**Hand-over after the visit: hunter pocket watch**

The customer runs gift shops at heritage railways. He wants a hand-wound hunter pocket watch: a lidded case, hour and minute hands, small seconds, and a bow for a chain. His buyers use it daily and expect it to be repairable.

**What he needs**
- 10,000 a year. Works cost no more than €150 each.
- Fits his pouch: shut case, without neck, crown and bow, at most 65 mm across and 24 mm thick. At most 200 g, or it drags a waistcoat pocket.
- It must look like a silver watch.
- His repairers swap movements, so the case must take the standard 18-size movement, 44.87 mm across its seating edge, without rattle. Their timing machines are set for 18,000 beats an hour.
- At least 30 hours on one winding.
- One press on the crown throws the front lid open to 80° or more. The press should take 3 to 10 N: less opens in the pocket, more hurts the thumb.
- People lean on an open lid. Allow 8 N at its rim.
- The chain catches on door handles: 30 N on the bow.
- Owners go on winding when the spring is up: 0.25 N·m on the crown.
- Winding, pressing or tugging the crown must never move the hands.
- Pocket dust must stay out of the movement. No water rating is asked.
- No visible change of rate between 5 and 35 °C.

**Who makes it**

A medium-sized watch and case works. It has presses, drop stamps, lathes, mills, wire benders, grinding, hardening, brazing, enamelling, electroplating, engraving, polishing and an assembly room. It hobs spur teeth from module 0.3 and grinds shafts from 0.6 mm. Outside it has the usual trade suppliers: castings, etched and laser-cut parts, mouldings, glass, stones, springs, screws, dials, leather and packaging.

**Design reasoning**

**What the pocket and the repair bench fix**

The 44.87 mm seat fixes the middle of the watch. I bore the case ring's seat to 44.93 mm, which gives 0.06 mm of play, and two case screws pull the movement against the ring's ledge. The lid needs a latch spring and a lift spring. Above or below the movement they would cost thickness, so I lay them round it, in a channel inside the ring. The channel runs out to 53 mm and the rounded band to 58 mm, well inside 65.

The thickness decides where the balance goes. I want a 16 mm balance and a barrel with an 18 mm drum. On one level they collide: their axes are 15.6 mm apart, while the radii over the barrel's teeth and the balance rim add up to 17.8 mm. Only 1.4 mm is left between the balance and the frame's edge, so I can't move it clear. A smaller balance would be easier to disturb. I choose a full-plate movement, with the balance behind the top plate under its own cock. From the regulator to the top of the glass that makes 17.3 mm. With two covers, a dust cap and air, the case is 21.5 mm thick.

**Silver to look at**

The two covers alone would take about 50 g of silver. At roughly a euro a gram that is a third of the cost limit, before the ring. I use nickel silver, silver-plated, for the ring, covers, dust cap, bezel, knuckles and bow, and plated brass for the pendant and crown. Left bare, bow and crown would look yellower than the case. Front and back cover are one part, so one set of drawing tools makes 20,000 a year. The sheet is 0.9 mm. At 1.5 mm the pair would be 28 g heavier and the watch would pass 200 g. Drawing wants an even wall and generous radii; the snap grooves are turned afterwards.

**Thirty hours and 18,000 beats**

The mainspring is 2.9 × 0.19 × 550 mm. Run down against the 16.5 mm drum it has 12.4 coils; wound on the 5.2 mm core it has 19.6. That is 7.2 turns. The barrel has 64 teeth on a centre pinion of 12, so each turn lasts 5 h 20 min, and 7.2 turns give about 38 hours.

From centre to fourth wheel I need 60:1 for the seconds hand: 64/8 × 60/8. The fourth wheel drives the escape pinion at 60/6, and 15 escape teeth give 30 beats a turn: 300 a minute. The train teeth are module 0.3, the finest we hob. Centre, third and fourth wheels are stamped brass, hobbed in stacks; the escape wheel is stamped and its impulse faces are milled. Pinions are turned from O1, hobbed, hardened and ground. Their pivots are 0.62 mm, and 1.17 mm on the centre pinion, which our grinders can hold. They rub more than finer ones would; if that costs too much running time, finer arbors must be bought, like the staff. The balance needs 0.12 mm pivots, so the staff is bought, matched with roller, pallet stones and hairspring. The hairspring is Elinvar, whose stiffness hardly changes with temperature, so the balance can be a plain stamped ring.

The fork banks on two brass pins with 0.5 mm stems. Rigid pins would leave its swing to the scatter of their holes. These are bent until it swings 7° each way, at the price of hand work on every watch.

**One crown, two jobs**

The crown winds and opens the lid. A pull-out crown could also set the hands, but then a tug would disengage the winding and the next turn would move them. I use a separate lever beside the dial, reached only with the lid open and gripped with a fingernail. It slides 3 mm and swings a rocking bar 11°, out of the ratchet wheel and into the minute wheel. A wire spring brings the bar back.

The stem lies across the other axes. Bevel teeth would be usual there, but we cut only spur teeth, so a spur pinion crosses the crown wheel's teeth. At 0.25 N·m the 14-tooth pinion, 2.8 mm in pitch radius, pushes with 89 N. On a wheel 0.8 mm thick at module 0.4, with a form factor near 0.35, that is about 800 MPa at the tooth root. Plain C45 would yield, so the winding wheels are hardened to 50 HRC. Module 0.3 on the same diameters would raise the stress to about 1,060 MPa. The stem's 1.46 mm square sees 250 / (0.208 × 1.46³) = 390 MPa in shear, which calls for 42CrMo4.

**The lid**

The latch spring is a 0.4 mm blade on edge. Its hook reaches 0.3 mm over a lip inside the cover. The stem's shoulder pushes it inward, up to 0.8 mm, until the crown meets the pendant. I estimate that the hook lets go at about 5 N and that the full push takes about 6 N. That counts on over 4 N against the stem at rest; the model shows the blade only as fitted, so the free shape that gives this has to be worked out. The lift spring is 0.8 mm stainless 420 at 46 HRC. Its tab bears on the middle knuckle's tongue and should push the lid to about 87°; swing and weight carry it on to the stop at 98°.

The stop is the hard part. The lid's heel meets the band only about 1.7 mm from the pin, so 8 N at the rim, 55 mm away, pulls on the hinge with some 260 N. A knuckle soldered to the edge of the sheet would be peeled off. I give the middle knuckle a tongue that laps about 1.4 mm under the cover. The outer knuckles have a rib bedded in the ring, and their ends are dressed down to the band.

The pendant is struck hot with its ears on the parting line. The bow is 2.2 mm nickel silver wire, its ends 2.6 mm deep in the ears. At 30 N each end carries 15 N, 7.7 mm inside the widest point: 15 × 7.7 / 1.05 = 110 MPa.

Against dust, the back cover and a separate dust cap snap over turned shoulders, and the bezel is pressed on.

**Putting it together**

Pendant and outer knuckles are soldered to the ring, the middle ones to the covers and the dust cap, and each hinge is reamed in line with its cover held shut. The case springs and their fulcrum pins go in. Jewels, pins and pillars go into the plates, whose pivot holes are bored in one set-up to hold 0.02 mm. Train, fork, barrel and winding pinion go into the pillar plate; the third wheel slides in between the centre wheel and its pinion. The top plate goes on, then the balance with its cock, the rest of the winding work, motion work, dial and hands. The movement drops into the case and is screwed down. Stem and crown follow, held by one screw, then bow, glazed bezel, dust cap and covers. Jewels, glass, mainspring, screws, and the dowel, spring and taper pins are bought.

**Check against the brief**

- Size: met, 58 mm across of 65 allowed, and 21.5 mm thick of 24.
- Mass: met, 176 g of 200.
- Silver look: met on case, pendant, bow and crown by the plating, which can wear through at the rims, on the crown's flutes and where the chain rubs on the bow. Its thickness there must be settled by a wear test.
- 18-size seat: met on diameter, with 0.06 mm of play. Whether the stem, lever and height of another movement fit too is to be tested.
- 18,000 beats: the tooth counts fit it and the hairspring is bought for it; the rate is to be tested.
- 30 hours: met on paper, about 38; the friction of the thick pivots is to be tested.
- Press of 3 to 10 N: to be tested, estimated at 5 to 6 N.
- Lid to 80°: the stop stands at 98°; the throw is to be tested, as the spring pushes only to about 87°.
- 8 N on the open lid: not met on paper. I estimate 325 MPa at the tongue's joint, and soldering softens nickel silver, which then yields at roughly 200 MPa. This is the weakest place in the case. Before release, the middle knuckle and its tongue must be longer along the pin, to spread the load over more of the cover, and the tongue must be curved to follow the cover's round, as a longer straight one would cut into the wall; the length has to be worked out and tested, and it shortens the outer knuckles. The model still has the shorter middle knuckle with its straight tongue.
- 30 N on the bow: met for a straight pull. The wire sees 110 MPa, where even soft nickel silver bears roughly 200, and the spigot's 28 mm² of solder about 1 MPa. A pull sideways is to be tested.
- 0.25 N·m on the crown: to be tested. The crossed teeth touch over only part of their width, about 0.5 of the wheel's 0.8 mm, and nothing limits the twist. If that part alone carries, the root sees some 1,250 MPa; the true stress must be calculated first.
- Hands not moved by the crown: met for winding, pressing and tugging while the lever is home. Turned backward, the crown lifts the bar about 5°, and past 6° it would reach the minute wheel; that margin is to be tested.
- Dust: not met yet. The snaps are metal on metal and are to be tested, and water gets in. Under the lid, the ring's notches for the spring tabs lead to the movement; they need shields, which aren't in the model yet.
- Rate from 5 to 35 °C: to be tested.
- 10,000 a year: suits the stamping, drawing and hobbing chosen; setting the fork by hand is the slow step, and its hours are still to be reckoned.
- Repairable: screws hold the plates, cock and stem, and the movement comes out once the bezel, the stem and the two case screws are off; a strip-down is to be tried.
- €150: not costed, which must be done before tooling is ordered. Plated base metal, one cover for both sides and spur teeth throughout serve it.

design.py (build123d, millimetres) builds the pieces and their assembly, and ends with product, the parts list, where each made piece names the folder of its shop programs. Part 1 of 2:

FILE: design.py
"""Hunter pocket watch, 18 size: full-plate lever movement with 17 jewels, crown wound, lever set."""
from math import acos, atan2, cos, degrees, dist, pi, radians, sin, tan

from build123d import *


def polar(radius, angle, centre=(0, 0)):
    return centre[0] + radius * cos(radians(angle)), centre[1] + radius * sin(radians(angle))


def heading(a, b):
    return degrees(atan2(b[1] - a[1], b[0] - a[0]))


def meeting(a, from_a, b, from_b):
    """The point at these distances from a and b, left of the line from a to b."""
    spread = acos((from_a**2 + dist(a, b) ** 2 - from_b**2) / (2 * from_a * dist(a, b)))
    return polar(from_a, heading(a, b) + degrees(spread), a)


# Heights count from the middle of the band, dial side up. Profiles list (radius, height, radius of the arc that ends there).
PLAY, TIGHT, GAP, SHAKE, LEAD = 0.04, 0.02, 0.05, 0.03, 0.08  # running fit, press fit, solder gap, endshake a side, chamfer

# Covers
CENTRE, CASE_D, CASE_T, SEAM = (0, 0), 58, 21.5, 3
DOME_R, KNEE, EDGE_R, COVER_T = 80, 16, 10, 0.9
EDGE_AT = polar(DOME_R - EDGE_R, 90 - KNEE, (0, CASE_T / 2 - DOME_R))
REEDS, REED_R, REED_L, REED_DEPTH, REED_SLOPE = 200, 0.4, 2.4, 0.12, 54
LIP_R, LIP_Z, GROOVES = 26.75, 3.25, [(26.95, 3.9), (27.15, 3.65)]  # lip and groove inside the rim for latch and snap
CAP_INSET, CAP_T, CAP_EDGE_R, CAP_Z, CAP_GRIP_Z = 1.1, 0.4, 3.3, 3.65, 4.5  # dust cap

# Hinges
HINGE_Y, HINGE_L, MIDDLE_L, KNUCKLE_D, KNUCKLE_BORE = -26.5, 26.8, 6.8, 1.8, 1
BEARER_R, BEARER_DIP, DRESS_L, DRESS_R = 0.45, 25, 5, 12  # a rib beds each outer knuckle in the band, and its end is dressed down to it
OUTER_L, BEARER_AT = (HINGE_L - MIDDLE_L) / 2 - GAP, (KNUCKLE_D / 2 - BEARER_R) / sin(radians(BEARER_DIP))
DRESSING = [(OUTER_L - DRESS_L, -KNUCKLE_D / 2), (OUTER_L, BEARER_AT + BEARER_R, -DRESS_R)]
TONGUE_L, TONGUE_T, TONGUE_OFFSET, TONGUE_RISE = 2.5, 0.4, 0.1, 45  # the middle knuckle's tongue laps under the cover
HINGE_PIN = [(0, -9.5), (KNUCKLE_BORE - SHAKE, 7.5), (KNUCKLE_BORE + TIGHT, 9.5)]
HEEL, HEEL_SEAT, OPENING, SNAP_END_Y = 0.25, 0.5, 98, -23.1  # the open cover's heel lands on a flat of the band
CAP_HINGE_Y, CAP_HINGE_Z, CAP_KNUCKLE_L, CAP_OPENING = -24.2, 3.75, 3, 102.8  # the dust cap opens until it lies in the back cover
CAP_PIN = [(0, -4.5), (KNUCKLE_BORE - SHAKE, 3), (KNUCKLE_BORE + TIGHT, 4.5)]

# Frame of the movement
PLATE_D, FRAME_D = 44.87, 42.8  # American 18 size
DIAL_Z, SHALLOW_Z, DEEP_Z, LEDGE_Z, PLATE_Z, TOP_Z, BACK_Z = 4.2, 3.4, 2.55, 2.4, 1.7, -3.4, -5
PILLAR_D, PILLAR_FOOT, PILLAR_HEAD, PILLAR_TAP, RIVET_H, RIVET_ROOM = 3.5, 2, 2.6, 2.9, 0.25, 5
PILLAR_PLATE = [(0, PLATE_Z), (FRAME_D, LEDGE_Z), (PLATE_D, 2.9), (44.6, DIAL_Z)]
PILLARS = [polar(17.9, angle) for angle in (90, 218, 322)]
PILLAR = [(0, BACK_Z + 0.2), (PILLAR_HEAD - PLAY / 2, TOP_Z), (PILLAR_D, PLATE_Z), (PILLAR_FOOT, DEEP_Z - GAP)]
PILLAR_BLANK = [*PILLAR[:-1], (PILLAR_FOOT - TIGHT / 2, DEEP_Z + SHAKE)]
CASE_SCREWS = [polar(19.8, angle) for angle in (20, 200)]
SCREW_D, SCREW_PITCH, HEAD_SEAT, SCREW_HOLE = 1.6, 0.35, 4, 1.8
SCREW, CASE_SCREW, ROCKER_SCREW = (2.5, 3.8, 0.6), (2, 4.4, 0.6), (2, 5.4, 0.4)  # length, head across and high
DOWEL_D, DOWEL_HOLE, DOWEL_L, WIRE_PIN_D, WIRE_PIN_HOLE, WIRE_PIN_L = 1, 0.98, 4, 0.5, 0.48, 1.8

# Centre ring, bezel and crystal
BAND_EDGE, BAND_ARC, BORE_R, SEAT_R = 28.1, 5.45, 21.5, PLATE_D / 2 + SHAKE
CHANNEL_R, CHANNEL_Z, SHOULDER_R, SNAP = 26.5, 1.6, 23, 0.12
NICK, CAP_NICK = Rot(Z=50) * Pos(X=28.6), Rot(Z=130) * Pos(X=24.9)  # for the thumbnail, under back cover and dust cap
GRIP_R, LAND_R, CLAMP_Z = SHOULDER_R + 0.03, SHOULDER_R + 0.045, BACK_Z - 0.2
RING_FRONT = [(GRIP_R - 0.15, DIAL_Z), (GRIP_R, DIAL_Z - 0.3), (GRIP_R, SEAM), (BAND_EDGE, SEAM)]
RING_SNAP = [(BAND_EDGE, -SEAM, BAND_ARC), (LIP_R - SNAP / 2, -SEAM), (LIP_R + SNAP, -3.5), (LIP_R, -CAP_Z)]
RING_BACK = [(LAND_R, -CAP_Z), (LAND_R, 0.1 - CAP_GRIP_Z), (22.6, CLAMP_Z), (BORE_R, CLAMP_Z)]
EASING_W = 4  # both shoulders are eased: the back cover snaps only beside the pendant, the dust cap springs over three lands
EASINGS = [(CenterArc(CENTRE, LIP_R - 0.1 + EASING_W / 2, 115, 310), SEAM),
           *[(CenterArc(CENTRE, SHOULDER_R - 0.15 + EASING_W / 2, start, 90), CAP_Z) for start in (105, 225, 345)]]
RING_CHANNEL = [(BORE_R, -CHANNEL_Z), (CHANNEL_R, -CHANNEL_Z), (CHANNEL_R, CHANNEL_Z), (BORE_R, CHANNEL_Z)]
RING_SEAT = [(BORE_R, LEDGE_Z), (SEAT_R, LEDGE_Z), (SEAT_R, DIAL_Z)]
GLASS_R, GLASS_Z, GLASS_T, GLASS_EDGE, GLASS_RISE, SIGHT_R, BEZEL_R = 21.75, 5.7, 0.6, 0.8, 3, 21, 23.6
BEZEL_OUT = [(22.2, GLASS_Z + GLASS_T), (BEZEL_R, 4.8, 2), (BEZEL_R, 3.6), (23.3, SEAM)]  # undercut for the case knife
BEZEL_UNDER = [(SHOULDER_R, SEAM), (SHOULDER_R, 4.3), (22.5, 4.95), (SIGHT_R, 4.95)]
BEZEL_SEAT = [(SIGHT_R, GLASS_Z), (GLASS_R, GLASS_Z), (GLASS_R, GLASS_Z + GLASS_T)]

# Case springs: outer face from the centre, radius and thickness of the blade, angle to the fulcrum pin, and the tab
# (height at which it turns square outward, radius of that bend, length beyond it)
LATCH, LIFTER = (24.9, 24, 0.4, 32, (1.75, 1.6, 0.55)), (23.5, 24, 0.8, 55, (2.8, 1.2, 0.55))
BLADE_H, BLADE_HEAD, TAB_W, LEAD_IN, TAB_LAND = 3.1, 2.5, 3, 45, 0.1
NOTCH_W, NOTCH_R, NOTCH_END, NOTCH_TOP, STEM_SLOT = 3.8, 1.1, 26.3, 4.7, (2.7, 2.1)

# Pendant, crown and bow; lengths count from the centre of the case
FOOT_Y, EAR_Y, PENDANT_END, PENDANT_D, SPIGOT_D, STEM_BORE, PUSH = 28.5, 35.5, 39.6, 8.6, 4.5, 3, 0.8
PENDANT_SIDE = [(3.6, FOOT_Y), (4.5, 29.3, -0.9), (3.9, 30.1, -0.9), (3.3, 31, 1), (4.25, 32, 1), (4.6, 32.4, -0.4),
                (PENDANT_D / 2, 32.8, -0.45), (4.15, PENDANT_END)]  # it narrows a little to clear the crown's hollow
EAR_FLOOR, EAR_END, EAR_BORE, EAR_MOUTH, EAR_SINK, EAR_BLEND = 2.5, 5.1, 2.3, 3.2, 60, 0.8  # the socket for the bow's end
EAR_SIDE = [(0, EAR_FLOOR), (2.75, EAR_FLOOR), (1.85, 4.9), (1.55, EAR_END, -0.33), (0, EAR_END + 0.2, -7)]
EARS = [Pos(Z=EAR_Y) * Rot(Y=side) for side in (90, -90)]
CROWN_D, CROWN_Y, CROWN_MOUTH, CROWN_END, FLUTES, FLUTE_DEPTH = 11.6, 41.6, 38.6, 47, 32, 0.38
CROWN_FLOOR, CROWN_BORE, STEM_THREAD, STEM_PITCH, THREAD_L, CROWN_TAP = PENDANT_END + PUSH, 8.7, 2, 0.4, 3.5, 4.2
BOW_R, BOW_WIRE, BOW_BEND, BOW_TURN = 10.2, 2.2, 3.6, 35
STEM_SCREW_Z, SQUARE_END, PILOT_BORE, PILOT_ROOM = -3.5, 22, 1.4, 2.2

# Teeth as (number, profile shift, module)
FINE, PRESSURE, BACKLASH = 0.3, 25, 0.04
STRONG = 0.4  # module of the winding teeth, which bear a hand's full twist on the crown
BARREL, CENTRE_WHEEL, TRAIN_WHEEL = (64, -0.3, FINE), (64, -0.3, FINE), (60, -0.3, FINE)
CENTRE_PINION, PINION, ESCAPE_PINION = (12, 0.3, FINE), (8, 0.3, FINE), (6, 0.3, FINE)
WINDING_PINION, CROWN_WHEEL, IDLER, RATCHET = (14, -0.1, STRONG), (30, 0, STRONG), (20, 0, STRONG), (25, 0, STRONG)
CANNON, MINUTE_WHEEL, HOUR_WHEEL = (9, 0.3, STRONG), (24, -0.3, STRONG), (36, -0.3, FINE)


def apart(a, b):
    return a[2] * ((a[0] + b[0]) / 2 + a[1] + b[1])


# Going train: 5 hours 20 minutes a turn of the barrel, 60 to 1 from centre to fourth, 18,000 beats an hour
FOURTH_AT, BARREL_AT = (11.5, 0), polar(apart(BARREL, CENTRE_PINION), 170)
THIRD_AT = meeting(CENTRE, apart(CENTRE_WHEEL, PINION), FOURTH_AT, apart(TRAIN_WHEEL, PINION))
ESCAPE_AT = polar(apart(TRAIN_WHEEL, ESCAPE_PINION), 248, FOURTH_AT)
WHEEL_T, RIM_W, THIN = 0.5, 1.5, 0.3
TRAIN_SPOKES, ESCAPE_SPOKES, BALANCE_SPOKES = (5, 1.1, 4), (4, 0.5, 2.2), (2, 1.1, 3)  # number, width, hub
CENTRE_Z, THIRD_Z, FOURTH_Z, FORK_Z = 1, 0.2, -0.6, -2.35
CENTRE_SEAT, WHEEL_SEAT, SMALL_SEAT = 1.5, 1, 0.8
JEWEL_D, JEWEL_T, JEWEL_BORE, CENTRE_JEWEL_D, CENTRE_BORE, SETTING_L = 2, 0.6, 0.65, 2.6, 1.2, 1.2
PIVOT, CENTRE_PIVOT = JEWEL_BORE - SHAKE, CENTRE_BORE - SHAKE  # the finest pivot that can be ground
UPPER, LOWER, UPPER_END, LOWER_END = PLATE_Z - SHAKE, TOP_Z + SHAKE, PLATE_Z + 0.8, TOP_Z - 0.8

# Barrel
BARREL_Z, BARREL_TOP, BARREL_FACE, FLOOR_T, DRUM_D, DRUM_BORE, LID_D = -3.15, 0.65, 1.8, 0.4, 18, 16.5, 17
JOURNAL, ARBOR_PIVOT, CORE_D, ARBOR_SQUARE, HOOK_R, HOOK_ANGLE = 2.7, 2.3, 5.2, 1.8, 2.85, -45  # the centre wheel passes the journal by 0.26
MAINSPRING_T, MAINSPRING_H, MAINSPRING_TURNS, EYE_D, LUG_W, LUG_HOLE = 0.19, 2.9, 16, 1.2, 0.8, 1
HOOK_Z, LUG_AT = (BARREL_Z + BARREL_TOP) / 2, ((DRUM_BORE - MAINSPRING_T) / 2, 0)
HOOK = Pos(Z=HOOK_Z) * Rot(Z=HOOK_ANGLE) * Rot(Y=90)

# Escapement and balance
ESCAPE_TEETH, ESCAPE_R, FORK_OFFSET, BALANCE_OFFSET, FORK_LINE, FORK_SWING = 15, 4.5, 5.6, 5.8, 192, 7
ESCAPE_TURN = -26.2  # a tooth stands on the entry stone's slope
ESCAPE_TOOTH = [(3.5, -16), (4.25, -5), (ESCAPE_R + 0.1, -3), (ESCAPE_R, 0), (3.5, -7.5)]  # radius, angle
FORK_AT = polar(FORK_OFFSET, FORK_LINE, ESCAPE_AT)
BALANCE_AT = polar(BALANCE_OFFSET, FORK_LINE, FORK_AT)
FORK, COCK = Pos(FORK_AT) * Rot(Z=FORK_LINE), Pos(BALANCE_AT) * Rot(Z=40)
STONE_W, STONE_L, ENTRY_LIFT, EXIT_LIFT, LEVER_W, BANKING_X = 0.6, 1.6, 0.17, 0.33, 0.6, 2.3
FORK_HUB, ARM_REACH, PALLET_ARM_W, STONE_OUT, CHEEK = 1.7, 1.5, 0.8, 0.6, 0.45
STONES = [Pos(polar(ESCAPE_R + 0.2, angle, (-FORK_OFFSET, 0))) * Rot(Z=angle + draw) for angle, draw in ((-30, 19), (30, 14))]
FORK_SIDE = [(0, LEVER_W / 2), (2.9, LEVER_W / 2), (3.7, 0.65), (4.75, 1), (5, 0.66), (4.62, 0.28), (4.2, 0.28)]
BANKINGS = [FORK * Rot(Z=side * FORK_SWING) * Pos(BANKING_X, side * (LEVER_W + WIRE_PIN_D) / 2) for side in (1, -1)]
ROLLER_D, ROLLER_HOLE, ROLLER_Z, ROLLER_T, ROLLER_PIPE, ROLLER_BORE, IMPULSE_R, IMPULSE_D = 3.6, 4.2, -3, 0.4, 1.1, 0.7, 1.35, 0.5
SAFETY_D, HOLLOW_X, HOLLOW_R, GUARD_Z = 1.6, -1, 0.5, -1.45  # the guard pin reaches 0.2 past the safety roller's rim
GUARD_X, GUARD_TIP, GUARD_BEND, GUARD_POINT = 3.6, 5.2, 0.55, 0.2
BALANCE_D, BALANCE_RIM, BALANCE_T, BALANCE_Z = 16, 1, 0.6, -5.8
HAIR_R, HAIR_BODY, HAIR_T, HAIR_H, HAIR_TURNS, HAIR_Z, COLLET_D, HAIR_STUD = 4.8, 3.4, 0.055, 0.25, 12, -6.35, 1.8, 1
STUD_AT = (HAIR_R, -HAIR_STUD / 4)
COCK_Z, COCK_TOP, COCK_FOOT, COCK_L, COCK_W, COCK_SCREW = -6.6, -7.5, 8.5, 15, 9, (12.2, 0)
COCK_NOSE, COCK_SINK = 2, 1.6
INDEX_L, INDEX_RING, INDEX_TIP, SLIT, CURB_ANGLE, CURB_ARM = 10, 0.4, 0.2, 0.4, 75, (6, 2.2)  # regulator
STEADY_PINS, INDEX_SWING = [(9.6, 2.5), (9.6, -2.5)], 10.5  # the pins' tips also stop the regulator's index
COCK_HOLES = [(JEWEL_D, [CENTRE]), (DOWEL_D + PLAY / 2, STEADY_PINS), (HAIR_STUD, [STUD_AT])]
CURB_PINS = [polar(HAIR_R + side * 0.31, CURB_ANGLE + side * 5) for side in (1, -1)]

# Winding and setting work under the dial
STEEL_T, LEVER_T, RATCHET_T, WINDING_T, STEM_SQUARE, LOW_Z, HIGH_Z = 0.8, 0.7, 1.5, 1, 1.5, DEEP_Z + GAP, SHALLOW_Z + GAP
ROCKER_AT, MINUTE_AT, ARM = (0, 13.8), polar(apart(CANNON, MINUTE_WHEEL), 20), apart(CROWN_WHEEL, IDLER)
SWING = 11  # wound backward, the winding wheel skips at 5 degrees; the setting wheel meets the minute wheel only past 6
WINDING_Y, WINDOW_W = ROCKER_AT[1] + STRONG * CROWN_WHEEL[0] / 2, WINDING_T + 3 * GAP
PINION_Y, CROWN_WHEEL_Z = WINDING_Y + (WINDOW_W - WINDING_T) / 2, HIGH_Z - STEEL_T  # their teeth press them against window and bar
WIND_ARM = heading(ROCKER_AT, meeting(BARREL_AT, apart(RATCHET, IDLER), ROCKER_AT, ARM))
SET_ARM = heading(ROCKER_AT, meeting(ROCKER_AT, ARM, MINUTE_AT, apart(IDLER, MINUTE_WHEEL))) + SWING
SET_SIDE = Pos(ROCKER_AT) * Rot(Z=SET_ARM)
ROCKER_POST, POST_Z, BUSH_D, BUSH_Z = 3, 3.65, 4.2, 3.75  # the bush stands proud of its post, so that the screw clamps it
ROCKER_SEAT, HUB_R, STOP_D, STOP_R, STOP_ANGLE, STOP_LOBE = 5.6, 3.8, 2, 7.7, 232, 3.8
STUD_D, STUD_SHANK, BOSS_R, ARM_W, CAM_X, CAM_Y, CAM_R = 3, 2, 2, 1.4, 8.5, 1.8, 0.8
SLIDE_X, SLIDE_HEAD, SLIDE_BACK, SLIDE_Y, SLIDE_W, SLIDE_END, THROW = 5, 3.5, 6, 3.55, 1.6, 20, 3
SLIDE_WAY, WAY_L, WAY_W, WAY_Z, WAY_H = SET_SIDE * Pos(SLIDE_END - 2, SLIDE_Y), 8, 2, 3.3, 1
RAMP, NAIL_GRIP = (5.9, 8.1), 1
CORNER, GUIDE_L, CLICK_ROOM, WIRE_ROOM = 0.55, 14, 5, 2.8  # recesses
CLICK_REACH, CLICK_DROP, CLICK_HEEL, HEEL_R, CLICK_HUB, CLICK_POST, NOSE_BASE, NOSE_TIP = 3.2, 7, 3.6, 1, 3.2, 1.5, 2.1, 0.25
CLICK_AT = (BARREL_AT[0] - CLICK_REACH, BARREL_AT[1] - CLICK_DROP)
WIRE_D, WIRE_BEND, WIRE_LEG, WIRE_FOOT, WIRE_REACH = 0.3, 1, 12, 4, 11
WIRE_TIPS = [SET_SIDE * Pos(CAM_X, -CAM_Y - CAM_R), Pos(CLICK_AT) * Pos(CLICK_HEEL, -HEEL_R)]
WIRE_POSTS = [tip * Pos(WIRE_REACH, -WIRE_BEND - WIRE_D / 2) for tip in WIRE_TIPS]

# Dial and hands
DIAL_D, DIAL_T, TICK_DEPTH, FOOT_D, FOOT_L, TIME = 44.4, 0.5, 0.15, 1.6, 3.8, 10 * 60 + 9
DIAL_FEET = [Rot(Z=angle) * Pos(X=19.7) for angle in (112, 235, 345)]
DIAL_PIN_D, DIAL_PIN_L, DIAL_PIN_HOLE, PIN_TAPER = 0.6, 4, 0.65, 1 / 50  # ISO 2339
FOOT_Z, DIAL_PIN_Z = DIAL_Z - FOOT_L, PLATE_Z - DIAL_PIN_HOLE / 2
MINUTE_TICKS, HOUR_TICKS, SECOND_TICKS, HOUR_TICK_W = (18.4, 19.6), (13.5, 17.3), (5.5, 6.3), 1
HOUR_ANGLES, TICKS = range(30, 360, 30), 60  # the small seconds take the place of the six
HOUR_HAND, MINUTE_HAND, SECONDS_HAND = (13, 0, 9.2, 1.8, 1.1), (18.5, 0, 10.5, 5, 0.55), (6, 2.4, -2.4, 0.7, 0.6)  # length, tail, spade
SECONDS_Z, HOUR_Z, MINUTE_Z, HOUR_SEAT, MINUTE_SEAT, PIPE_BORE, PIPE_D = 4.9, 5.5, 6.1, 2.6, 1.5, 2, 3.8
COLLAR_Z, COLLAR_NECK = HOUR_Z - 1.1, 3.3

# Holes of the plates as (diameter, places)
PIVOTS = [THIRD_AT, FOURTH_AT, ESCAPE_AT, FORK_AT]
BEARINGS = [(JEWEL_D, PIVOTS), (CENTRE_JEWEL_D, [CENTRE]), (ARBOR_PIVOT, [BARREL_AT])]
PLATE_HOLES = [*BEARINGS, (JEWEL_D, [BALANCE_AT]), (PILLAR_FOOT, PILLARS)]
SMALL_HOLES = [(FOOT_D + 2 * GAP, DIAL_FEET), (CENTRE_BORE, [MINUTE_AT]), (SCREW_D, [ROCKER_AT])]
TOP_HOLES = [*BEARINGS, (PILLAR_HEAD, PILLARS)]
TOP_PINS = [*BANKINGS, *[COCK * Pos(at) for at in STEADY_PINS]]
TOP_THREADS = [*map(Pos, CASE_SCREWS), COCK * Pos(COCK_SCREW)]

# Shafts as (diameter, height up to which it runs)
STEM = [(0, 17.5), (PILOT_BORE - 3 * GAP, 19.9), (2, LATCH[0]), (STEM_BORE - PLAY, EAR_Y - SCREW_D / 2), (1.6, 37.4),
        (STEM_BORE - PLAY, CROWN_FLOOR), (1.5, CROWN_FLOOR + 1), (STEM_THREAD, CROWN_FLOOR + THREAD_L)]
BARREL_ARBOR = [(0, BACK_Z), (ARBOR_PIVOT - PLAY, TOP_Z + GAP), (JOURNAL - PLAY, BARREL_Z + FLOOR_T + GAP),
                (CORE_D, BARREL_TOP - FLOOR_T - GAP), (JOURNAL - PLAY, PLATE_Z - GAP), (ARBOR_PIVOT - PLAY, LOW_Z + RATCHET_T)]
BARREL_CAP = [(0, 0), (LID_D + 2 * TIGHT, FLOOR_T)]
CENTRE_LEAVES, THIRD_LEAVES = (BARREL_Z - GAP, -1.1), (THIRD_Z + WHEEL_T, CENTRE_Z + WHEEL_T + GAP)
FOURTH_LEAVES, ESCAPE_LEAVES = (FOURTH_Z + WHEEL_T, 0.85), (FORK_Z + THIN, 0.2)

CANNON_LEAVES, MINUTE_LEAVES, HOUR_TEETH = (LOW_Z, HIGH_Z), (LOW_Z + STEEL_T, DIAL_Z - GAP), (HIGH_Z + GAP, DIAL_Z - 2 * GAP)
CENTRE_ARBOR = [(0, LOWER_END), (CENTRE_PIVOT, LOWER), (1.8, CENTRE_Z), (CENTRE_SEAT + TIGHT, UPPER), (CENTRE_PIVOT, LOW_Z),
                (SMALL_SEAT - SHAKE, 4.85), (SMALL_SEAT + 0.01, 5.25)]

THIRD_ARBOR = [(0, LOWER_END), (PIVOT, LOWER), (WHEEL_SEAT + TIGHT, THIRD_LEAVES[0]), (1.1, UPPER), (PIVOT, UPPER_END)]
FOURTH_ARBOR = [*THIRD_ARBOR[:-1], (PIVOT, SECONDS_Z + THIN + SHAKE)]
ESCAPE_ARBOR = [(0, LOWER_END), (PIVOT, LOWER), (SMALL_SEAT + TIGHT, FORK_Z + THIN), (1.1, UPPER), (PIVOT, UPPER_END)]
BANKING_PIN = [(0, TOP_Z - DOWEL_D), (DOWEL_D, TOP_Z), (WIRE_PIN_D, FORK_Z + 2 * THIN)]
STAFF = [(0, COCK_Z - 0.6 + SHAKE), (0.12, HAIR_Z - 0.1), (SMALL_SEAT + TIGHT, BALANCE_Z - 0.1),
         (WHEEL_SEAT + TIGHT, BALANCE_Z + BALANCE_T), (1.6, ROLLER_Z), (ROLLER_BORE + TIGHT / 2, GUARD_Z),
         (0.6, PLATE_Z - 0.15), (0.12, PLATE_Z + 0.6 - SHAKE)]
CANNON_PIPE = [(0, LOW_Z), (PIPE_BORE - SHAKE, 4.4), (1.2, 5.4), (PIPE_BORE - SHAKE, MINUTE_Z), (MINUTE_SEAT + TIGHT, MINUTE_Z + THIN + LEAD)]
HOUR_PIPE = [(0, HOUR_TEETH[0]), (PIPE_D, COLLAR_Z), (HOUR_SEAT + TIGHT, HOUR_Z + THIN)]
COLLAR = [(0, COLLAR_Z), (PIPE_D, HOUR_Z), (COLLAR_NECK, HOUR_Z + THIN), (PIPE_D, HOUR_Z + THIN + 0.1)]
COLLAR_BLANK = [*COLLAR[:2], (COLLAR_NECK - TIGHT / 2, HOUR_Z + THIN + 0.2)]
MINUTE_ARBOR = [(0, PLATE_Z + GAP), (CENTRE_PIVOT, LOW_Z), (MINUTE_SEAT + TIGHT, MINUTE_LEAVES[1])]
BUSH = [(0, DEEP_Z), (BUSH_D - PLAY, BUSH_Z)]
STUD = [(0, LOW_Z), (STUD_D - PLAY, HIGH_Z), (STUD_SHANK + TIGHT, HIGH_Z + LEVER_T)]
ON_FACE = (Align.CENTER, Align.CENTER, Align.MIN)
FROM_END = (Align.MIN, Align.CENTER)


def outline(points, plane=Plane.XZ):
    """The face inside a profile."""
    with BuildSketch(plane) as sketch:
        with BuildLine():
            for a, b in zip(points, points[1:] + points[:1]):
                RadiusArc(a[:2], b[:2], b[2]) if len(b) == 3 else Line(a[:2], b)
        make_face()
    return sketch.sketch


def shaft(steps, lead=LEAD):
    """A stepped shaft with both ends chamfered."""
    with BuildPart() as part:
        for (_, low), (diameter, high) in zip(steps, steps[1:]):
            with Locations((0, 0, low)):
                Cylinder(diameter / 2, high - low, align=ON_FACE)
        rims = part.edges().filter_by(GeomType.CIRCLE).sort_by(Axis.Z)
        chamfer([rims[0], rims[-1]], lead)
    return part.part


def tip_radius(teeth):
    return teeth[2] * (teeth[0] / 2 + min(1 + teeth[1], 1.1))


def gear(teeth, low, high):
    """An involute gear between two heights, with a tooth on +x."""
    (count, shift, module), angle = teeth, radians(PRESSURE)
    pitch, tip = module * count / 2, tip_radius(teeth)
    base, root = pitch * cos(angle), pitch - module * (1.25 - shift)
    at_base = (module * (pi / 2 + 2 * shift * tan(angle)) - BACKLASH) / (2 * pitch) + tan(angle) - angle
    start = max(base, root - 0.02)
    rolls = [(radius, acos(base / radius)) for radius in (start, (start + tip) / 2, tip)]
    flank = [polar(radius, degrees(at_base - tan(roll) + roll)) for radius, roll in rolls]
    with BuildSketch() as tooth:
        with BuildLine():
            Line(CENTRE, flank[0])
            ThreePointArc(*flank)
            Line(flank[2], (flank[2][0], 0))
            mirror(about=Plane.XZ)
        make_face()
    with BuildPart() as part:
        with BuildSketch(Plane.XY.offset(low)):
            Circle(root)
            with PolarLocations(0, count):
                add(tooth.sketch)
        extrude(amount=high - low)
    return part.part


def crossings(radius, spokes, width, hub):
    """The windows between a wheel's spokes."""
    with BuildSketch() as sketch:
        Circle(radius)
        Circle(hub / 2, mode=Mode.SUBTRACT)
        with PolarLocations(0, spokes):
            Rectangle(2 * radius, width, align=FROM_END, mode=Mode.SUBTRACT)
        fillet(sketch.vertices(), 0.3)
    return sketch.sketch


def spiral(inner, outer, turns, thickness, *terminal):
    """A strip wound inward anticlockwise in half circles, with both ends on +x; a terminal turn may stand off from the body."""
    radii = [*terminal, *[outer - (outer - inner) * turn / turns for turn in range(turns + 1)]]
    with BuildSketch() as sketch:
        with BuildLine():
            for start, end in zip(radii, radii[1:]):
                for side in (-thickness / 2, thickness / 2):
                    CenterArc(CENTRE, start + side, 0, 180)
                    CenterArc(((end - start) / 2, 0), (start + end) / 2 + side, 180, 180)
            for end in (radii[0], inner):
                Line((end - thickness / 2, 0), (end + thickness / 2, 0))
        make_face()
    return sketch.sketch


def dome(inset, edge_r=EDGE_R, floor=SEAM):
    """The room under a cover's outer skin, moved in by inset."""
    with BuildPart() as part:
        with BuildSketch(Plane.XZ):
            with BuildLine():
                top = CenterArc((0, CASE_T / 2 - DOME_R), DOME_R - inset, 90, -KNEE)
                edge = JernArc(top @ 1, top % 1, edge_r - inset, KNEE - 90)
                Polyline(edge @ 1, ((edge @ 1).X, -SEAM), (0, -SEAM), top @ 0)
            make_face()
        revolve()
        split(bisect_by=Plane.XY.offset(floor))
    return part.part


def blade_arc(spring):
    """Centre and sweep of a case spring's blade, and the place where its tail bears on the channel's wall."""
    centre = (BLADE_HEAD, spring[0] - spring[1])
    tail = meeting(CENTRE, CHANNEL_R, centre, spring[1])
    return centre, 90 - heading(centre, tail), tail


def fulcrum(spring):
    return polar(spring[1] - spring[2] - DOWEL_D / 2, 90 - spring[3], blade_arc(spring)[0])


def tab(spring):
    """The side view of a case spring's tab."""
    face, _, thick, _, (knee, bend, leg) = spring
    under, upper = ((face + bend, knee + radius) for radius in (bend, bend + thick))
    return [polar(leg, 0, under), polar(leg, 0, upper), upper, (face - thick, knee, -bend - thick),
            (face - thick, 0), (face, 0), (face, knee), (*under, bend)]


FULCRUMS = [Pos(fulcrum(LATCH)), Rot(Z=180) * Pos(fulcrum(LIFTER))]
LATCH_TIP, LIFTER_TIP = (polar(TAB_LAND, 90, tab(spring)[0]) for spring in (LATCH, LIFTER))


def case_spring(spring, tip):
    """A curved blade on edge, with a tab that rises through the ring, turns outward and ends in a bevel."""
    (face, radius, thick, _, _), (centre, sweep_angle, _) = spring, blade_arc(spring)
    blade = [(-BLADE_HEAD, face - thick), (-BLADE_HEAD, face), (BLADE_HEAD, face), (*polar(radius, 90 - sweep_angle, centre), radius),
             polar(radius - thick, 90 - sweep_angle, centre), (BLADE_HEAD, face - thick, thick - radius)]
    with BuildPart() as part:
        extrude(outline(blade, Plane.XY), BLADE_H / 2, both=True)
        extrude(outline(tab(spring), Plane.YZ), TAB_W / 2, both=True)
        bevel = [tip, polar(1, 90, tip), polar(1, 180 - LEAD_IN, tip)]
        extrude(outline(bevel, Plane.YZ), TAB_W, both=True, mode=Mode.SUBTRACT)
    return part.part


def hand(length, tail, spade_at, spade_l, spade_w, seat):
    with BuildPart() as part:
        with BuildSketch():
            Polygon((-tail, -0.45), (length, -0.2), (length, 0.2), (-tail, 0.45), align=None)
            with Locations((spade_at, 0)):
                Ellipse(spade_l, spade_w)
            Circle(seat / 2 + 0.8)
            Circle(seat / 2, mode=Mode.SUBTRACT)
        extrude(amount=THIN)
    return part.part


def rod(diameter, length, bore=0):
    with BuildPart() as part:
        Cylinder(diameter / 2, length, align=ON_FACE)
        if bore:
            Hole(bore / 2)
    return part.part


def knuckle_section(play=0):
    """The drawn section of an outer knuckle, with its rib toward +x."""
    radius, rib = KNUCKLE_D / 2 + play, BEARER_R + play
    (x0, y0), (x1, y1) = polar(radius, 90 - BEARER_DIP), polar(rib, 90 - BEARER_DIP, (BEARER_AT, 0))
    return outline([(-radius, 0, radius), (x0, y0, radius), (x1, y1), (x1, -y1, rib), (x0, -y0)], Plane.XY)


def hinge_seat():
    """The groove for the knuckles in the ring, seen along the pin; it is open at the seam."""
    with BuildSketch() as sketch:
        with Locations((HINGE_Y, SEAM)):
            add(knuckle_section(GAP), rotation=-BEARER_DIP)
            with Locations(polar(BEARER_AT, -BEARER_DIP)):
                Rectangle(2 * (BEARER_R + GAP), KNUCKLE_D, align=(Align.CENTER, Align.MIN))
    return sketch.sketch


def make_centre_ring():
    with BuildPart() as part:
        revolve(outline(RING_FRONT + RING_SNAP + RING_BACK + RING_CHANNEL + RING_SEAT))
        for arc, floor in EASINGS:
            with BuildSketch(Plane.XY.offset(-floor)):
                SlotArc(arc, EASING_W)
            extrude(amount=-SEAM, mode=Mode.SUBTRACT)
        with Locations((0, SNAP_END_Y, -SEAM)):  # the outer shoulder ends short of the hinges
            Box(CASE_D, SEAM, 1, align=(Align.CENTER, Align.MAX, Align.MAX), mode=Mode.SUBTRACT)
        with Locations((0, HINGE_Y, SEAM), (0, HINGE_Y, -SEAM)):
            Box(CASE_D, SEAM, 2 * HEEL_SEAT, align=(Align.CENTER, Align.MAX, Align.CENTER), mode=Mode.SUBTRACT)
        with BuildSketch(Plane.YZ):
            add(hinge_seat())
            mirror(about=Plane.XZ)
            with Locations((CAP_HINGE_Y, -CAP_HINGE_Z)):
                Circle(KNUCKLE_D / 2 + GAP)
        extrude(amount=CASE_D / 2, both=True, mode=Mode.SUBTRACT)
        with Locations(NICK * Pos(Z=-SEAM)):
            Box(2, CASE_D, 2 * HEEL_SEAT, mode=Mode.SUBTRACT)
        with Locations(CAP_NICK * Pos(Z=-CAP_Z)):
            Cylinder(EASING_W / 2, 2 * HEEL_SEAT, mode=Mode.SUBTRACT)
        with Locations((0, FOOT_Y + 1)):
            Box(CASE_D, 2, 2 * SEAM, mode=Mode.SUBTRACT)
        with BuildSketch(Plane.XZ.offset(-NOTCH_END)):
            Circle(SPIGOT_D / 2)
        extrude(amount=-SEAM, mode=Mode.SUBTRACT)
        with BuildSketch():  # notches for the tabs of the case springs
            RectangleRounded(NOTCH_W, 2 * NOTCH_END, NOTCH_R)
        extrude(amount=DIAL_Z, mode=Mode.SUBTRACT)
        with Locations(SLIDE_WAY * Pos(Z=WAY_Z)):
            Box(WAY_L, WAY_W, WAY_H, align=ON_FACE, mode=Mode.SUBTRACT)
        with Locations(FULCRUMS):
            Hole(DOWEL_HOLE / 2)
    return part.part


def reeded_dome(floor=SEAM):
    """A cover's outside, with the fine flutes round its rim."""
    radius, height = polar(EDGE_R + REED_R - REED_DEPTH, 90 - REED_SLOPE, EDGE_AT)
    with BuildPart() as part:
        add(dome(0, floor=floor))
        with PolarLocations(radius, REEDS, 180 / REEDS), Locations(Pos(Z=height) * Rot(Y=90 + REED_SLOPE) * Pos(Z=-REED_L / 6)):
            Cylinder(REED_R, REED_L, mode=Mode.SUBTRACT)
    return part.part


def make_cover():
    with BuildPart() as part:
        add(reeded_dome())
        add(dome(COVER_T), mode=Mode.SUBTRACT)
        Cylinder(LIP_R, LIP_Z, align=ON_FACE, mode=Mode.SUBTRACT)
        with Locations((0, 0, LIP_Z)):
            for radius, top in GROOVES:
                Cylinder(radius, top - LIP_Z, align=ON_FACE, mode=Mode.SUBTRACT)
        with BuildSketch(Plane.YZ):  # seat of the knuckles, and the heel
            with Locations((HINGE_Y, SEAM)):
                add(knuckle_section(GAP), rotation=-BEARER_DIP)
            with Locations((HINGE_Y - HEEL, SEAM)):
                Rectangle(SEAM, 2 * SEAM, align=(Align.MAX, Align.CENTER))
        extrude(amount=CASE_D / 2, both=True, mode=Mode.SUBTRACT)
    return part.part


def make_dust_cap():
    with BuildPart() as part:
        add(dome(CAP_INSET, CAP_EDGE_R, CAP_Z))
        add(dome(CAP_INSET + CAP_T, CAP_EDGE_R), mode=Mode.SUBTRACT)
        Cylinder(SHOULDER_R, CAP_GRIP_Z, align=ON_FACE, mode=Mode.SUBTRACT)
        with Locations((0, CAP_HINGE_Y, CAP_HINGE_Z)):  # seat of the knuckle
            Cylinder(KNUCKLE_D / 2 + GAP, CASE_D, rotation=(0, 90, 0), mode=Mode.SUBTRACT)
    return part.part


def make_bezel():
    with BuildPart() as part:
        revolve(outline(BEZEL_OUT + BEZEL_UNDER + BEZEL_SEAT))
        with Locations(SLIDE_WAY * Pos(Z=SEAM)):
            Box(WAY_L, WAY_W, WAY_Z + WAY_H - SEAM, align=ON_FACE, mode=Mode.SUBTRACT)
        with Locations((0, -SHOULDER_R, SEAM)):  # room for the lift spring's tab
            Box(NOTCH_W, WAY_L, NOTCH_TOP - SEAM, align=ON_FACE, mode=Mode.SUBTRACT)
    return part.part


def make_crystal():
    edge, top = GLASS_R - GAP, GLASS_EDGE + GLASS_RISE
    curve = (edge**2 + GLASS_RISE**2) / (2 * GLASS_RISE)
    step = polar(curve - GLASS_T, degrees(acos(SIGHT_R / (curve - GLASS_T))), (0, top - curve))
    with BuildPart() as part:
        revolve(outline([(0, top), (edge, GLASS_EDGE, curve), (edge, 0), (SIGHT_R, 0), step, (0, top - GLASS_T, GLASS_T - curve)]))
    return part.part


def make_outer_knuckle():
    with BuildPart() as part:
        with BuildSketch(Plane.YZ):
            add(knuckle_section())
            Circle(KNUCKLE_BORE / 2, mode=Mode.SUBTRACT)
        extrude(amount=OUTER_L)
        waste = [*DRESSING, (OUTER_L + 1, KNUCKLE_D), (OUTER_L + 1, -KNUCKLE_D)]
        extrude(outline(waste, Plane.XY), KNUCKLE_D, both=True, mode=Mode.SUBTRACT)
    return part.part


def tongued_section():
    """The drawn section of a middle knuckle; its tongue is soldered flat to the inside of the cover."""
    with BuildSketch() as sketch:
        Circle(KNUCKLE_D / 2)
        with Locations(Rot(Z=TONGUE_RISE) * Pos(Y=TONGUE_OFFSET)):
            SlotOverall(TONGUE_L, TONGUE_T, align=FROM_END)
    return sketch.sketch


def make_middle_knuckle():
    with BuildPart() as part:
        with BuildSketch(Plane.YZ):
            add(tongued_section())
            Circle(KNUCKLE_BORE / 2, mode=Mode.SUBTRACT)
        extrude(amount=MIDDLE_L)
    return part.part


def make_hinge_pin():
    return shaft(HINGE_PIN)


def make_cap_knuckle():
    return rod(KNUCKLE_D, CAP_KNUCKLE_L, KNUCKLE_BORE)


def make_cap_pin():
    return shaft(CAP_PIN)


def eared(profile):
    """The pendant's body, with the ears that flare out of its barrel."""
    with BuildPart() as ear:
        revolve(outline(EAR_SIDE, Plane.YZ))
    with BuildPart() as part:
        revolve(outline(profile, Plane.YZ))
        with Locations(EARS):
            add(ear.part)
        fillet(part.edges().filter_by(GeomType.BSPLINE), EAR_BLEND)
    return part.part


def make_pendant():
    spigot = (SPIGOT_D - GAP) / 2
    with BuildPart() as part:
        add(eared([(0, CHANNEL_R), (spigot, CHANNEL_R), (spigot, FOOT_Y), *PENDANT_SIDE, (0, PENDANT_END)]))
        with Locations((0, 0, PENDANT_END)):
            Hole(STEM_BORE / 2)
        with Locations([ear * Pos(Z=EAR_END) for ear in EARS]):
            CounterSinkHole(EAR_BORE / 2, EAR_MOUTH / 2, EAR_END - EAR_FLOOR, EAR_SINK)
        with Locations(Pos(0, PENDANT_D / 2, EAR_Y) * Rot(X=-90)):  # the screw that keeps the stem in
            CounterBoreHole(SCREW_D / 2, HEAD_SEAT / 2, PENDANT_D / 2 + STEM_SCREW_Z, PENDANT_D / 2)
    return part.part


def make_bow(opened=0):
    """The pivots lie on the x axis; before it is fitted, each flank stands opened by some degrees."""
    flank_sweep = 90 - BOW_TURN - opened
    across, up = polar(BOW_R - BOW_BEND, 90 - BOW_TURN)
    with BuildPart() as part:
        with BuildLine():
            hoop = JernArc((0, BOW_BEND + up + BOW_R), (1, 0), BOW_R, -90)
            flank = JernArc(hoop @ 1, hoop % 1, BOW_R * (1 + opened / flank_sweep), -flank_sweep)
            bend = JernArc(flank @ 1, flank % 1, BOW_BEND, -BOW_TURN)
            Line(bend @ 1, bend @ 1 + (bend % 1) * (across - EAR_FLOOR))
        with BuildSketch(Plane(hoop @ 0, z_dir=hoop % 0)):
            Circle(BOW_WIRE / 2)
        sweep()
        mirror(about=Plane.YZ)
    return part.part


def onion():
    """The crown's fluted outside."""
    ball, pitch = CROWN_D / 2, 360 / FLUTES
    first, last = (degrees(acos((y - CROWN_Y) / ball)) for y in (CROWN_MOUTH, CROWN_END))
    with BuildPart() as part:
        for row in range(7):
            height, crest = polar(ball, first + (last - first) * row / 6, (CROWN_Y, 0))
            valley = crest * (1 - FLUTE_DEPTH / ball)
            with BuildSketch(Plane.XY.offset(height)):
                with BuildLine():
                    for k in range(FLUTES):
                        ThreePointArc(polar(valley, (k - 0.5) * pitch), polar(crest, k * pitch), polar(valley, (k + 0.5) * pitch))
                make_face()
        loft()
    return part.part


def make_crown():
    with BuildPart() as part:
        add(onion())
        Cylinder(CROWN_BORE / 2, CROWN_FLOOR, align=ON_FACE, mode=Mode.SUBTRACT)
        Cylinder(STEM_THREAD / 2, CROWN_FLOOR + CROWN_TAP, align=ON_FACE, mode=Mode.SUBTRACT)
    return part.part


def squared(steps, size, low, high):
    """A shaft with a square milled between two heights."""
    with BuildPart() as part:
        add(shaft(steps))
        with BuildSketch(Plane.XY.offset(low)):
            Circle(size)
            Rectangle(size - PLAY, size - PLAY, mode=Mode.SUBTRACT)
        extrude(amount=high - low, mode=Mode.SUBTRACT)
    return part.part


def make_stem():
    return squared(STEM, STEM_SQUARE, STEM[0][1], SQUARE_END)

def make_latch_spring():
    with BuildPart() as part:
        add(case_spring(LATCH, LATCH_TIP))
        with BuildSketch(Plane.XZ):  # the stem's neck passes here
            SlotOverall(*STEM_SLOT)
        extrude(amount=-CHANNEL_R, mode=Mode.SUBTRACT)
    return part.part


def make_lift_spring():
    """Its tab bears on the middle knuckle's tongue, and follows it up over the knuckle."""
    return case_spring(LIFTER, LIFTER_TIP)

def wheel_recess():
    """The deep recess under the dial, in which the winding and motion wheels lie."""
    idlers = [polar(ARM, arm - SWING / 2, ROCKER_AT) for arm in (WIND_ARM, SET_ARM)]
    rooms = [(ROCKER_AT, CROWN_WHEEL, 0.2), (idlers[0], IDLER, 1.2), (BARREL_AT, RATCHET, 0.2), (CENTRE, HOUR_WHEEL, 0.3),
             (MINUTE_AT, MINUTE_WHEEL, 0.2), (idlers[1], IDLER, 1.2)]
    with BuildSketch() as sketch:
        Polygon(*[at for at, _, _ in rooms], align=None)
        for at, teeth, room in rooms:
            with Locations(at):
                Circle(tip_radius(teeth) + room)
        fillet(sketch.vertices().filter_by(lambda v: sum(dist((v.X, v.Y), at) < tip_radius(t) + r + 0.01 for at, t, r in rooms) > 1), 0.4)
        with Locations(ROCKER_AT):
            Circle((ROCKER_POST - PLAY) / 2, mode=Mode.SUBTRACT)
            with Locations(polar(STOP_R, STOP_ANGLE)):
                Circle((STOP_D - PLAY) / 2, mode=Mode.SUBTRACT)
    return sketch.sketch


def lever_recess():
    """The shallow recesses that guide and stop the setting lever, and seat the click and the wire springs."""
    with BuildSketch() as sketch:
        with Locations(SET_SIDE * Pos(SLIDE_X, SLIDE_BACK + GAP)):
            RectangleRounded(SLIDE_HEAD + THROW, SLIDE_BACK, CORNER, align=(Align.MIN, Align.MAX))
        with Locations(SLIDE_WAY):
            Rectangle(GUIDE_L, SLIDE_W + 2 * GAP)
        with Locations(Pos(CLICK_AT) * Pos(CLICK_HEEL / 2, 0)):
            SlotCenterToCenter(CLICK_HEEL, CLICK_ROOM)
        with Locations(WIRE_POSTS):
            Circle(WIRE_BEND + 0.9)
            with Locations((0, -WIRE_BEND - WIRE_D / 2)):
                RectangleRounded(WIRE_LEG + 0.5, WIRE_ROOM, CORNER, align=(Align.MAX, Align.MIN))
            Circle(WIRE_BEND - WIRE_D / 2 - SHAKE, mode=Mode.SUBTRACT)
        with Locations(CLICK_AT):
            Circle((CLICK_POST - PLAY) / 2, mode=Mode.SUBTRACT)
    return sketch.sketch


def winding_window():
    with BuildSketch() as sketch:
        with Locations((0, WINDING_Y + WINDING_T / 2)):
            SlotOverall(2 * tip_radius(WINDING_PINION) + 0.4, WINDOW_W)
    return sketch.sketch


def make_pillar_plate():
    with BuildPart() as part:
        add(shaft(PILLAR_PLATE))
        extrude(Pos(Z=DEEP_Z) * wheel_recess(), DIAL_Z, dir=(0, 0, 1), mode=Mode.SUBTRACT)
        extrude(Pos(Z=SHALLOW_Z) * lever_recess(), DIAL_Z, mode=Mode.SUBTRACT)
        extrude(winding_window(), DIAL_Z, mode=Mode.SUBTRACT)
        for diameter, places in PLATE_HOLES + SMALL_HOLES:
            with Locations(places):
                Hole(diameter / 2)
        with Locations((*ROCKER_AT, POST_Z)):
            Cylinder(ROCKER_POST, DIAL_Z, align=ON_FACE, mode=Mode.SUBTRACT)
        with Locations([(*at, DEEP_Z) for at in PILLARS]):  # the pillars' feet are riveted over here
            Cylinder(RIVET_ROOM / 2, DIAL_Z, align=ON_FACE, mode=Mode.SUBTRACT)
            CounterSinkHole(PILLAR_FOOT / 2, PILLAR_FOOT / 2 + RIVET_H + GAP, counter_sink_angle=90)
    return part.part


def make_top_plate():
    with BuildPart() as part:
        with BuildSketch():
            Circle(FRAME_D / 2)
            for diameter, places in [*TOP_HOLES, (DOWEL_HOLE, TOP_PINS), (SCREW_D, TOP_THREADS), (ROLLER_HOLE, [BALANCE_AT])]:
                with Locations(places):
                    Circle(diameter / 2, mode=Mode.SUBTRACT)
        extrude(amount=TOP_Z - BACK_Z)
    return part.part


def make_pillar(riveted=True):
    """Before it is riveted, the foot is plain and as much longer as its head needs."""
    with BuildPart() as part:
        add(shaft(PILLAR if riveted else PILLAR_BLANK))
        if riveted:
            with Locations((0, 0, DEEP_Z - GAP - RIVET_H)):
                Cone(PILLAR_FOOT / 2, PILLAR_FOOT / 2 + RIVET_H, RIVET_H, align=ON_FACE)
        with Locations((0, 0, PILLAR[0][1])):
            Cylinder(SCREW_D / 2, PILLAR_TAP, align=ON_FACE, mode=Mode.SUBTRACT)
    return part.part


def make_stem_pillar(riveted=True):
    with BuildPart() as part:
        add(make_pillar(riveted))
        with Locations(Pos(Y=PILLAR_D / 2) * Rot(X=-90)):  # bearing of the stem's pilot, with room for its square
            CounterBoreHole(PILOT_BORE / 2, PILOT_ROOM / 2, PUSH)
    return part.part


def cock_plan():
    with BuildSketch() as sketch:
        Polygon((0, -COCK_NOSE), (COCK_L, -COCK_W / 2), (COCK_L, COCK_W / 2), (0, COCK_NOSE), align=None)
        fillet(sketch.vertices().group_by(Axis.X)[-1], 1)
        Circle(COCK_NOSE)
    return sketch.sketch


def make_balance_cock():
    with BuildPart() as part:
        extrude(cock_plan(), BACK_Z - COCK_TOP)
        with Locations((0, 0, COCK_Z - COCK_TOP)):
            Box(2 * COCK_FOOT, COCK_W, 2, align=ON_FACE, mode=Mode.SUBTRACT)
        for diameter, places in COCK_HOLES:
            with Locations(places):
                Hole(diameter / 2)
        with Locations(Pos(COCK_SCREW) * Rot(X=180)):
            CounterBoreHole(SCREW_HOLE / 2, HEAD_SEAT / 2, COCK_SINK)
    return part.part


def make_barrel():
    with BuildPart() as part:
        add(gear(BARREL, BARREL_Z, BARREL_Z + BARREL_FACE))
        with Locations((0, 0, BARREL_Z)):
            Cylinder(DRUM_D / 2, BARREL_TOP - BARREL_Z, align=ON_FACE)
        with Locations((0, 0, BARREL_TOP)):
            CounterBoreHole(DRUM_BORE / 2, LID_D / 2, FLOOR_T, BARREL_TOP - BARREL_Z - FLOOR_T)
            Hole(JOURNAL / 2)
        with Locations((*LUG_AT, BARREL_Z)):  # floor and cap take the lugs of the mainspring's T end
            Cylinder(LUG_HOLE / 2, FLOOR_T + GAP, align=ON_FACE, mode=Mode.SUBTRACT)
    return part.part


def make_barrel_cap():
    with BuildPart() as part:
        add(shaft(BARREL_CAP))
        Hole(JOURNAL / 2)
        with Locations(LUG_AT):
            Hole(LUG_HOLE / 2)
    return part.part


def make_barrel_arbor():
    with BuildPart() as part:
        add(squared(BARREL_ARBOR, ARBOR_SQUARE, LOW_Z, LOW_Z + RATCHET_T))
        with Locations(HOOK):  # takes the pin on which the mainspring's eye hooks
            Hole(DOWEL_D / 2)
    return part.part


def make_hook_pin():
    return rod(DOWEL_D, DOWEL_L, 0.6)


def make_mainspring():
    coil = spiral((CORE_D + MAINSPRING_T) / 2, LUG_AT[0], MAINSPRING_TURNS, MAINSPRING_T)
    with BuildPart() as part:
        extrude(Pos(Z=HOOK_Z) * coil, MAINSPRING_H / 2, both=True)
        with Locations((LUG_AT[0] - TIGHT, 0, HOOK_Z)):
            Box(MAINSPRING_T, LUG_W, MAINSPRING_H + 2 * FLOOR_T)
        with Locations(HOOK):
            Cylinder(EYE_D / 2, HOOK_R + TIGHT, align=ON_FACE, mode=Mode.SUBTRACT)
    return part.part


def crossed_wheel(teeth, seat):
    with BuildPart() as part:
        add(gear(teeth, 0, WHEEL_T))
        extrude(crossings(tip_radius(teeth) - RIM_W, *TRAIN_SPOKES), WHEEL_T, mode=Mode.SUBTRACT)
        Hole(seat / 2)
    return part.part


def pinion(steps, teeth, leaves, bore=0):
    with BuildPart() as part:
        add(shaft(steps))
        add(gear(teeth, *leaves))
        if bore:
            Hole(bore / 2)
    return part.part


def solid_wheel(teeth, thickness, bore=0, square=0):
    with BuildPart() as part:
        add(gear(teeth, 0, thickness))
        Hole(bore / 2) if bore else Box(square, square, 2 * thickness, mode=Mode.SUBTRACT)
    return part.part


def make_centre_wheel():
    return crossed_wheel(CENTRE_WHEEL, CENTRE_SEAT)


def make_train_wheel():
    return crossed_wheel(TRAIN_WHEEL, WHEEL_SEAT)


def make_centre_pinion():
    return pinion(CENTRE_ARBOR, CENTRE_PINION, CENTRE_LEAVES)


def make_third_pinion():
    return pinion(THIRD_ARBOR, PINION, THIRD_LEAVES)


def make_fourth_pinion():
    return pinion(FOURTH_ARBOR, PINION, FOURTH_LEAVES)


def make_escape_pinion():
    return pinion(ESCAPE_ARBOR, ESCAPE_PINION, ESCAPE_LEAVES)


def make_escape_wheel(tooth=ESCAPE_TOOTH):
    """Its impulse faces run true on the bore within 0.02."""
    teeth = [polar(radius, angle + k * 360 / ESCAPE_TEETH) for k in range(ESCAPE_TEETH) for radius, angle in tooth]
    with BuildPart() as part:
        with BuildSketch():
            Polygon(*teeth, align=None)
            add(crossings(ESCAPE_R - RIM_W, *ESCAPE_SPOKES), mode=Mode.SUBTRACT)
            Circle(SMALL_SEAT / 2, mode=Mode.SUBTRACT)
        extrude(amount=THIN)
    return part.part


def make_pallet_arbor():
    return shaft(ESCAPE_ARBOR)


def make_pallet_fork():
    """Pivots at the origin, with the notch and horns toward +x."""
    with BuildPart() as part:
        with BuildSketch():
            Polygon(*[(x, -y) for x, y in FORK_SIDE], *reversed(FORK_SIDE), align=None)
            Circle(FORK_HUB / 2)
            for stone in STONES:
                SlotArc(Edge.make_line(CENTRE, (stone * Pos(ARM_REACH, STONE_W / 2)).position), PALLET_ARM_W)
            with Locations([stone * Pos(STONE_OUT, STONE_W / 2) for stone in STONES]):
                RectangleRounded(STONE_L - 0.1, STONE_W + 2 * CHEEK, 0.2, align=FROM_END)
                Rectangle(2 * (STONE_L - STONE_OUT), STONE_W + TIGHT, mode=Mode.SUBTRACT)
            Circle(SMALL_SEAT / 2, mode=Mode.SUBTRACT)
            with Locations((GUARD_X, 0)):
                Circle(WIRE_PIN_HOLE / 2, mode=Mode.SUBTRACT)
        extrude(amount=THIN)
    return part.part


def pallet_stone(lift):
    """The locking corner is at the origin."""
    with BuildPart() as part:
        extrude(outline([(0, 0), (STONE_L, 0), (STONE_L, STONE_W), (-lift, STONE_W)], Plane.XY), THIN + 2 * GAP)
    return part.part


def make_entry_stone():
    return pallet_stone(ENTRY_LIFT)


def make_exit_stone():
    return pallet_stone(EXIT_LIFT)


def make_guard_pin():
    """Rises through the fork and points at the safety roller, over the impulse jewel."""
    with BuildPart() as part:
        with BuildLine(Plane.XZ):
            FilletPolyline((GUARD_X, ROLLER_Z), (GUARD_X, GUARD_Z), (GUARD_TIP, GUARD_Z), radius=GUARD_BEND)
        with BuildSketch(Pos(GUARD_X, 0, ROLLER_Z)):
            Circle(WIRE_PIN_D / 2)
        sweep()
        chamfer(part.faces().filter_by(GeomType.PLANE).edges(), GUARD_POINT)
    return part.part


def make_wire_pin():
    return rod(WIRE_PIN_D, WIRE_PIN_L)


def make_banking_pin():
    """Its thin brass stem is bent to set the fork's swing when the escapement is matched."""
    return shaft(BANKING_PIN)


def make_balance_wheel():
    with BuildPart() as part:
        add(rod(BALANCE_D, BALANCE_T, WHEEL_SEAT))
        extrude(crossings(BALANCE_D / 2 - BALANCE_RIM, *BALANCE_SPOKES), BALANCE_T, mode=Mode.SUBTRACT)
    return part.part


def make_balance_staff():
    return shaft(STAFF, 0.02)


def make_roller():
    """A double roller: the table carries the impulse jewel, the small safety roller keeps the fork from crossing."""
    safety = GUARD_Z - ROLLER_Z - ROLLER_T / 2
    with BuildPart() as part:
        add(rod(ROLLER_D, ROLLER_T, ROLLER_BORE))
        add(rod(ROLLER_PIPE, safety, ROLLER_BORE))
        with BuildSketch(Plane.XY.offset(safety)):
            Circle(SAFETY_D / 2)
            Circle(ROLLER_BORE / 2, mode=Mode.SUBTRACT)
            with Locations((HOLLOW_X, 0)):  # passing hollow for the guard pin
                Circle(HOLLOW_R, mode=Mode.SUBTRACT)
        extrude(amount=ROLLER_T)
        with BuildSketch(Pos(X=-IMPULSE_R)):  # impulse jewel, flat toward the fork
            Circle(IMPULSE_D / 2)
            split(bisect_by=Plane.YZ.offset(-0.1))
        extrude(amount=FORK_Z + THIN + 0.1 - ROLLER_Z)
    return part.part


def make_hairspring():
    with BuildPart() as part:
        extrude(spiral(COLLET_D / 2, HAIR_BODY, HAIR_TURNS, HAIR_T, HAIR_R), HAIR_H, dir=(0, 0, 1))
        add(rod(COLLET_D, 0.45, SMALL_SEAT))
        with Locations((*STUD_AT, COCK_TOP - HAIR_Z)):
            add(rod(HAIR_STUD + TIGHT, HAIR_Z + HAIR_H - COCK_TOP))
    return part.part
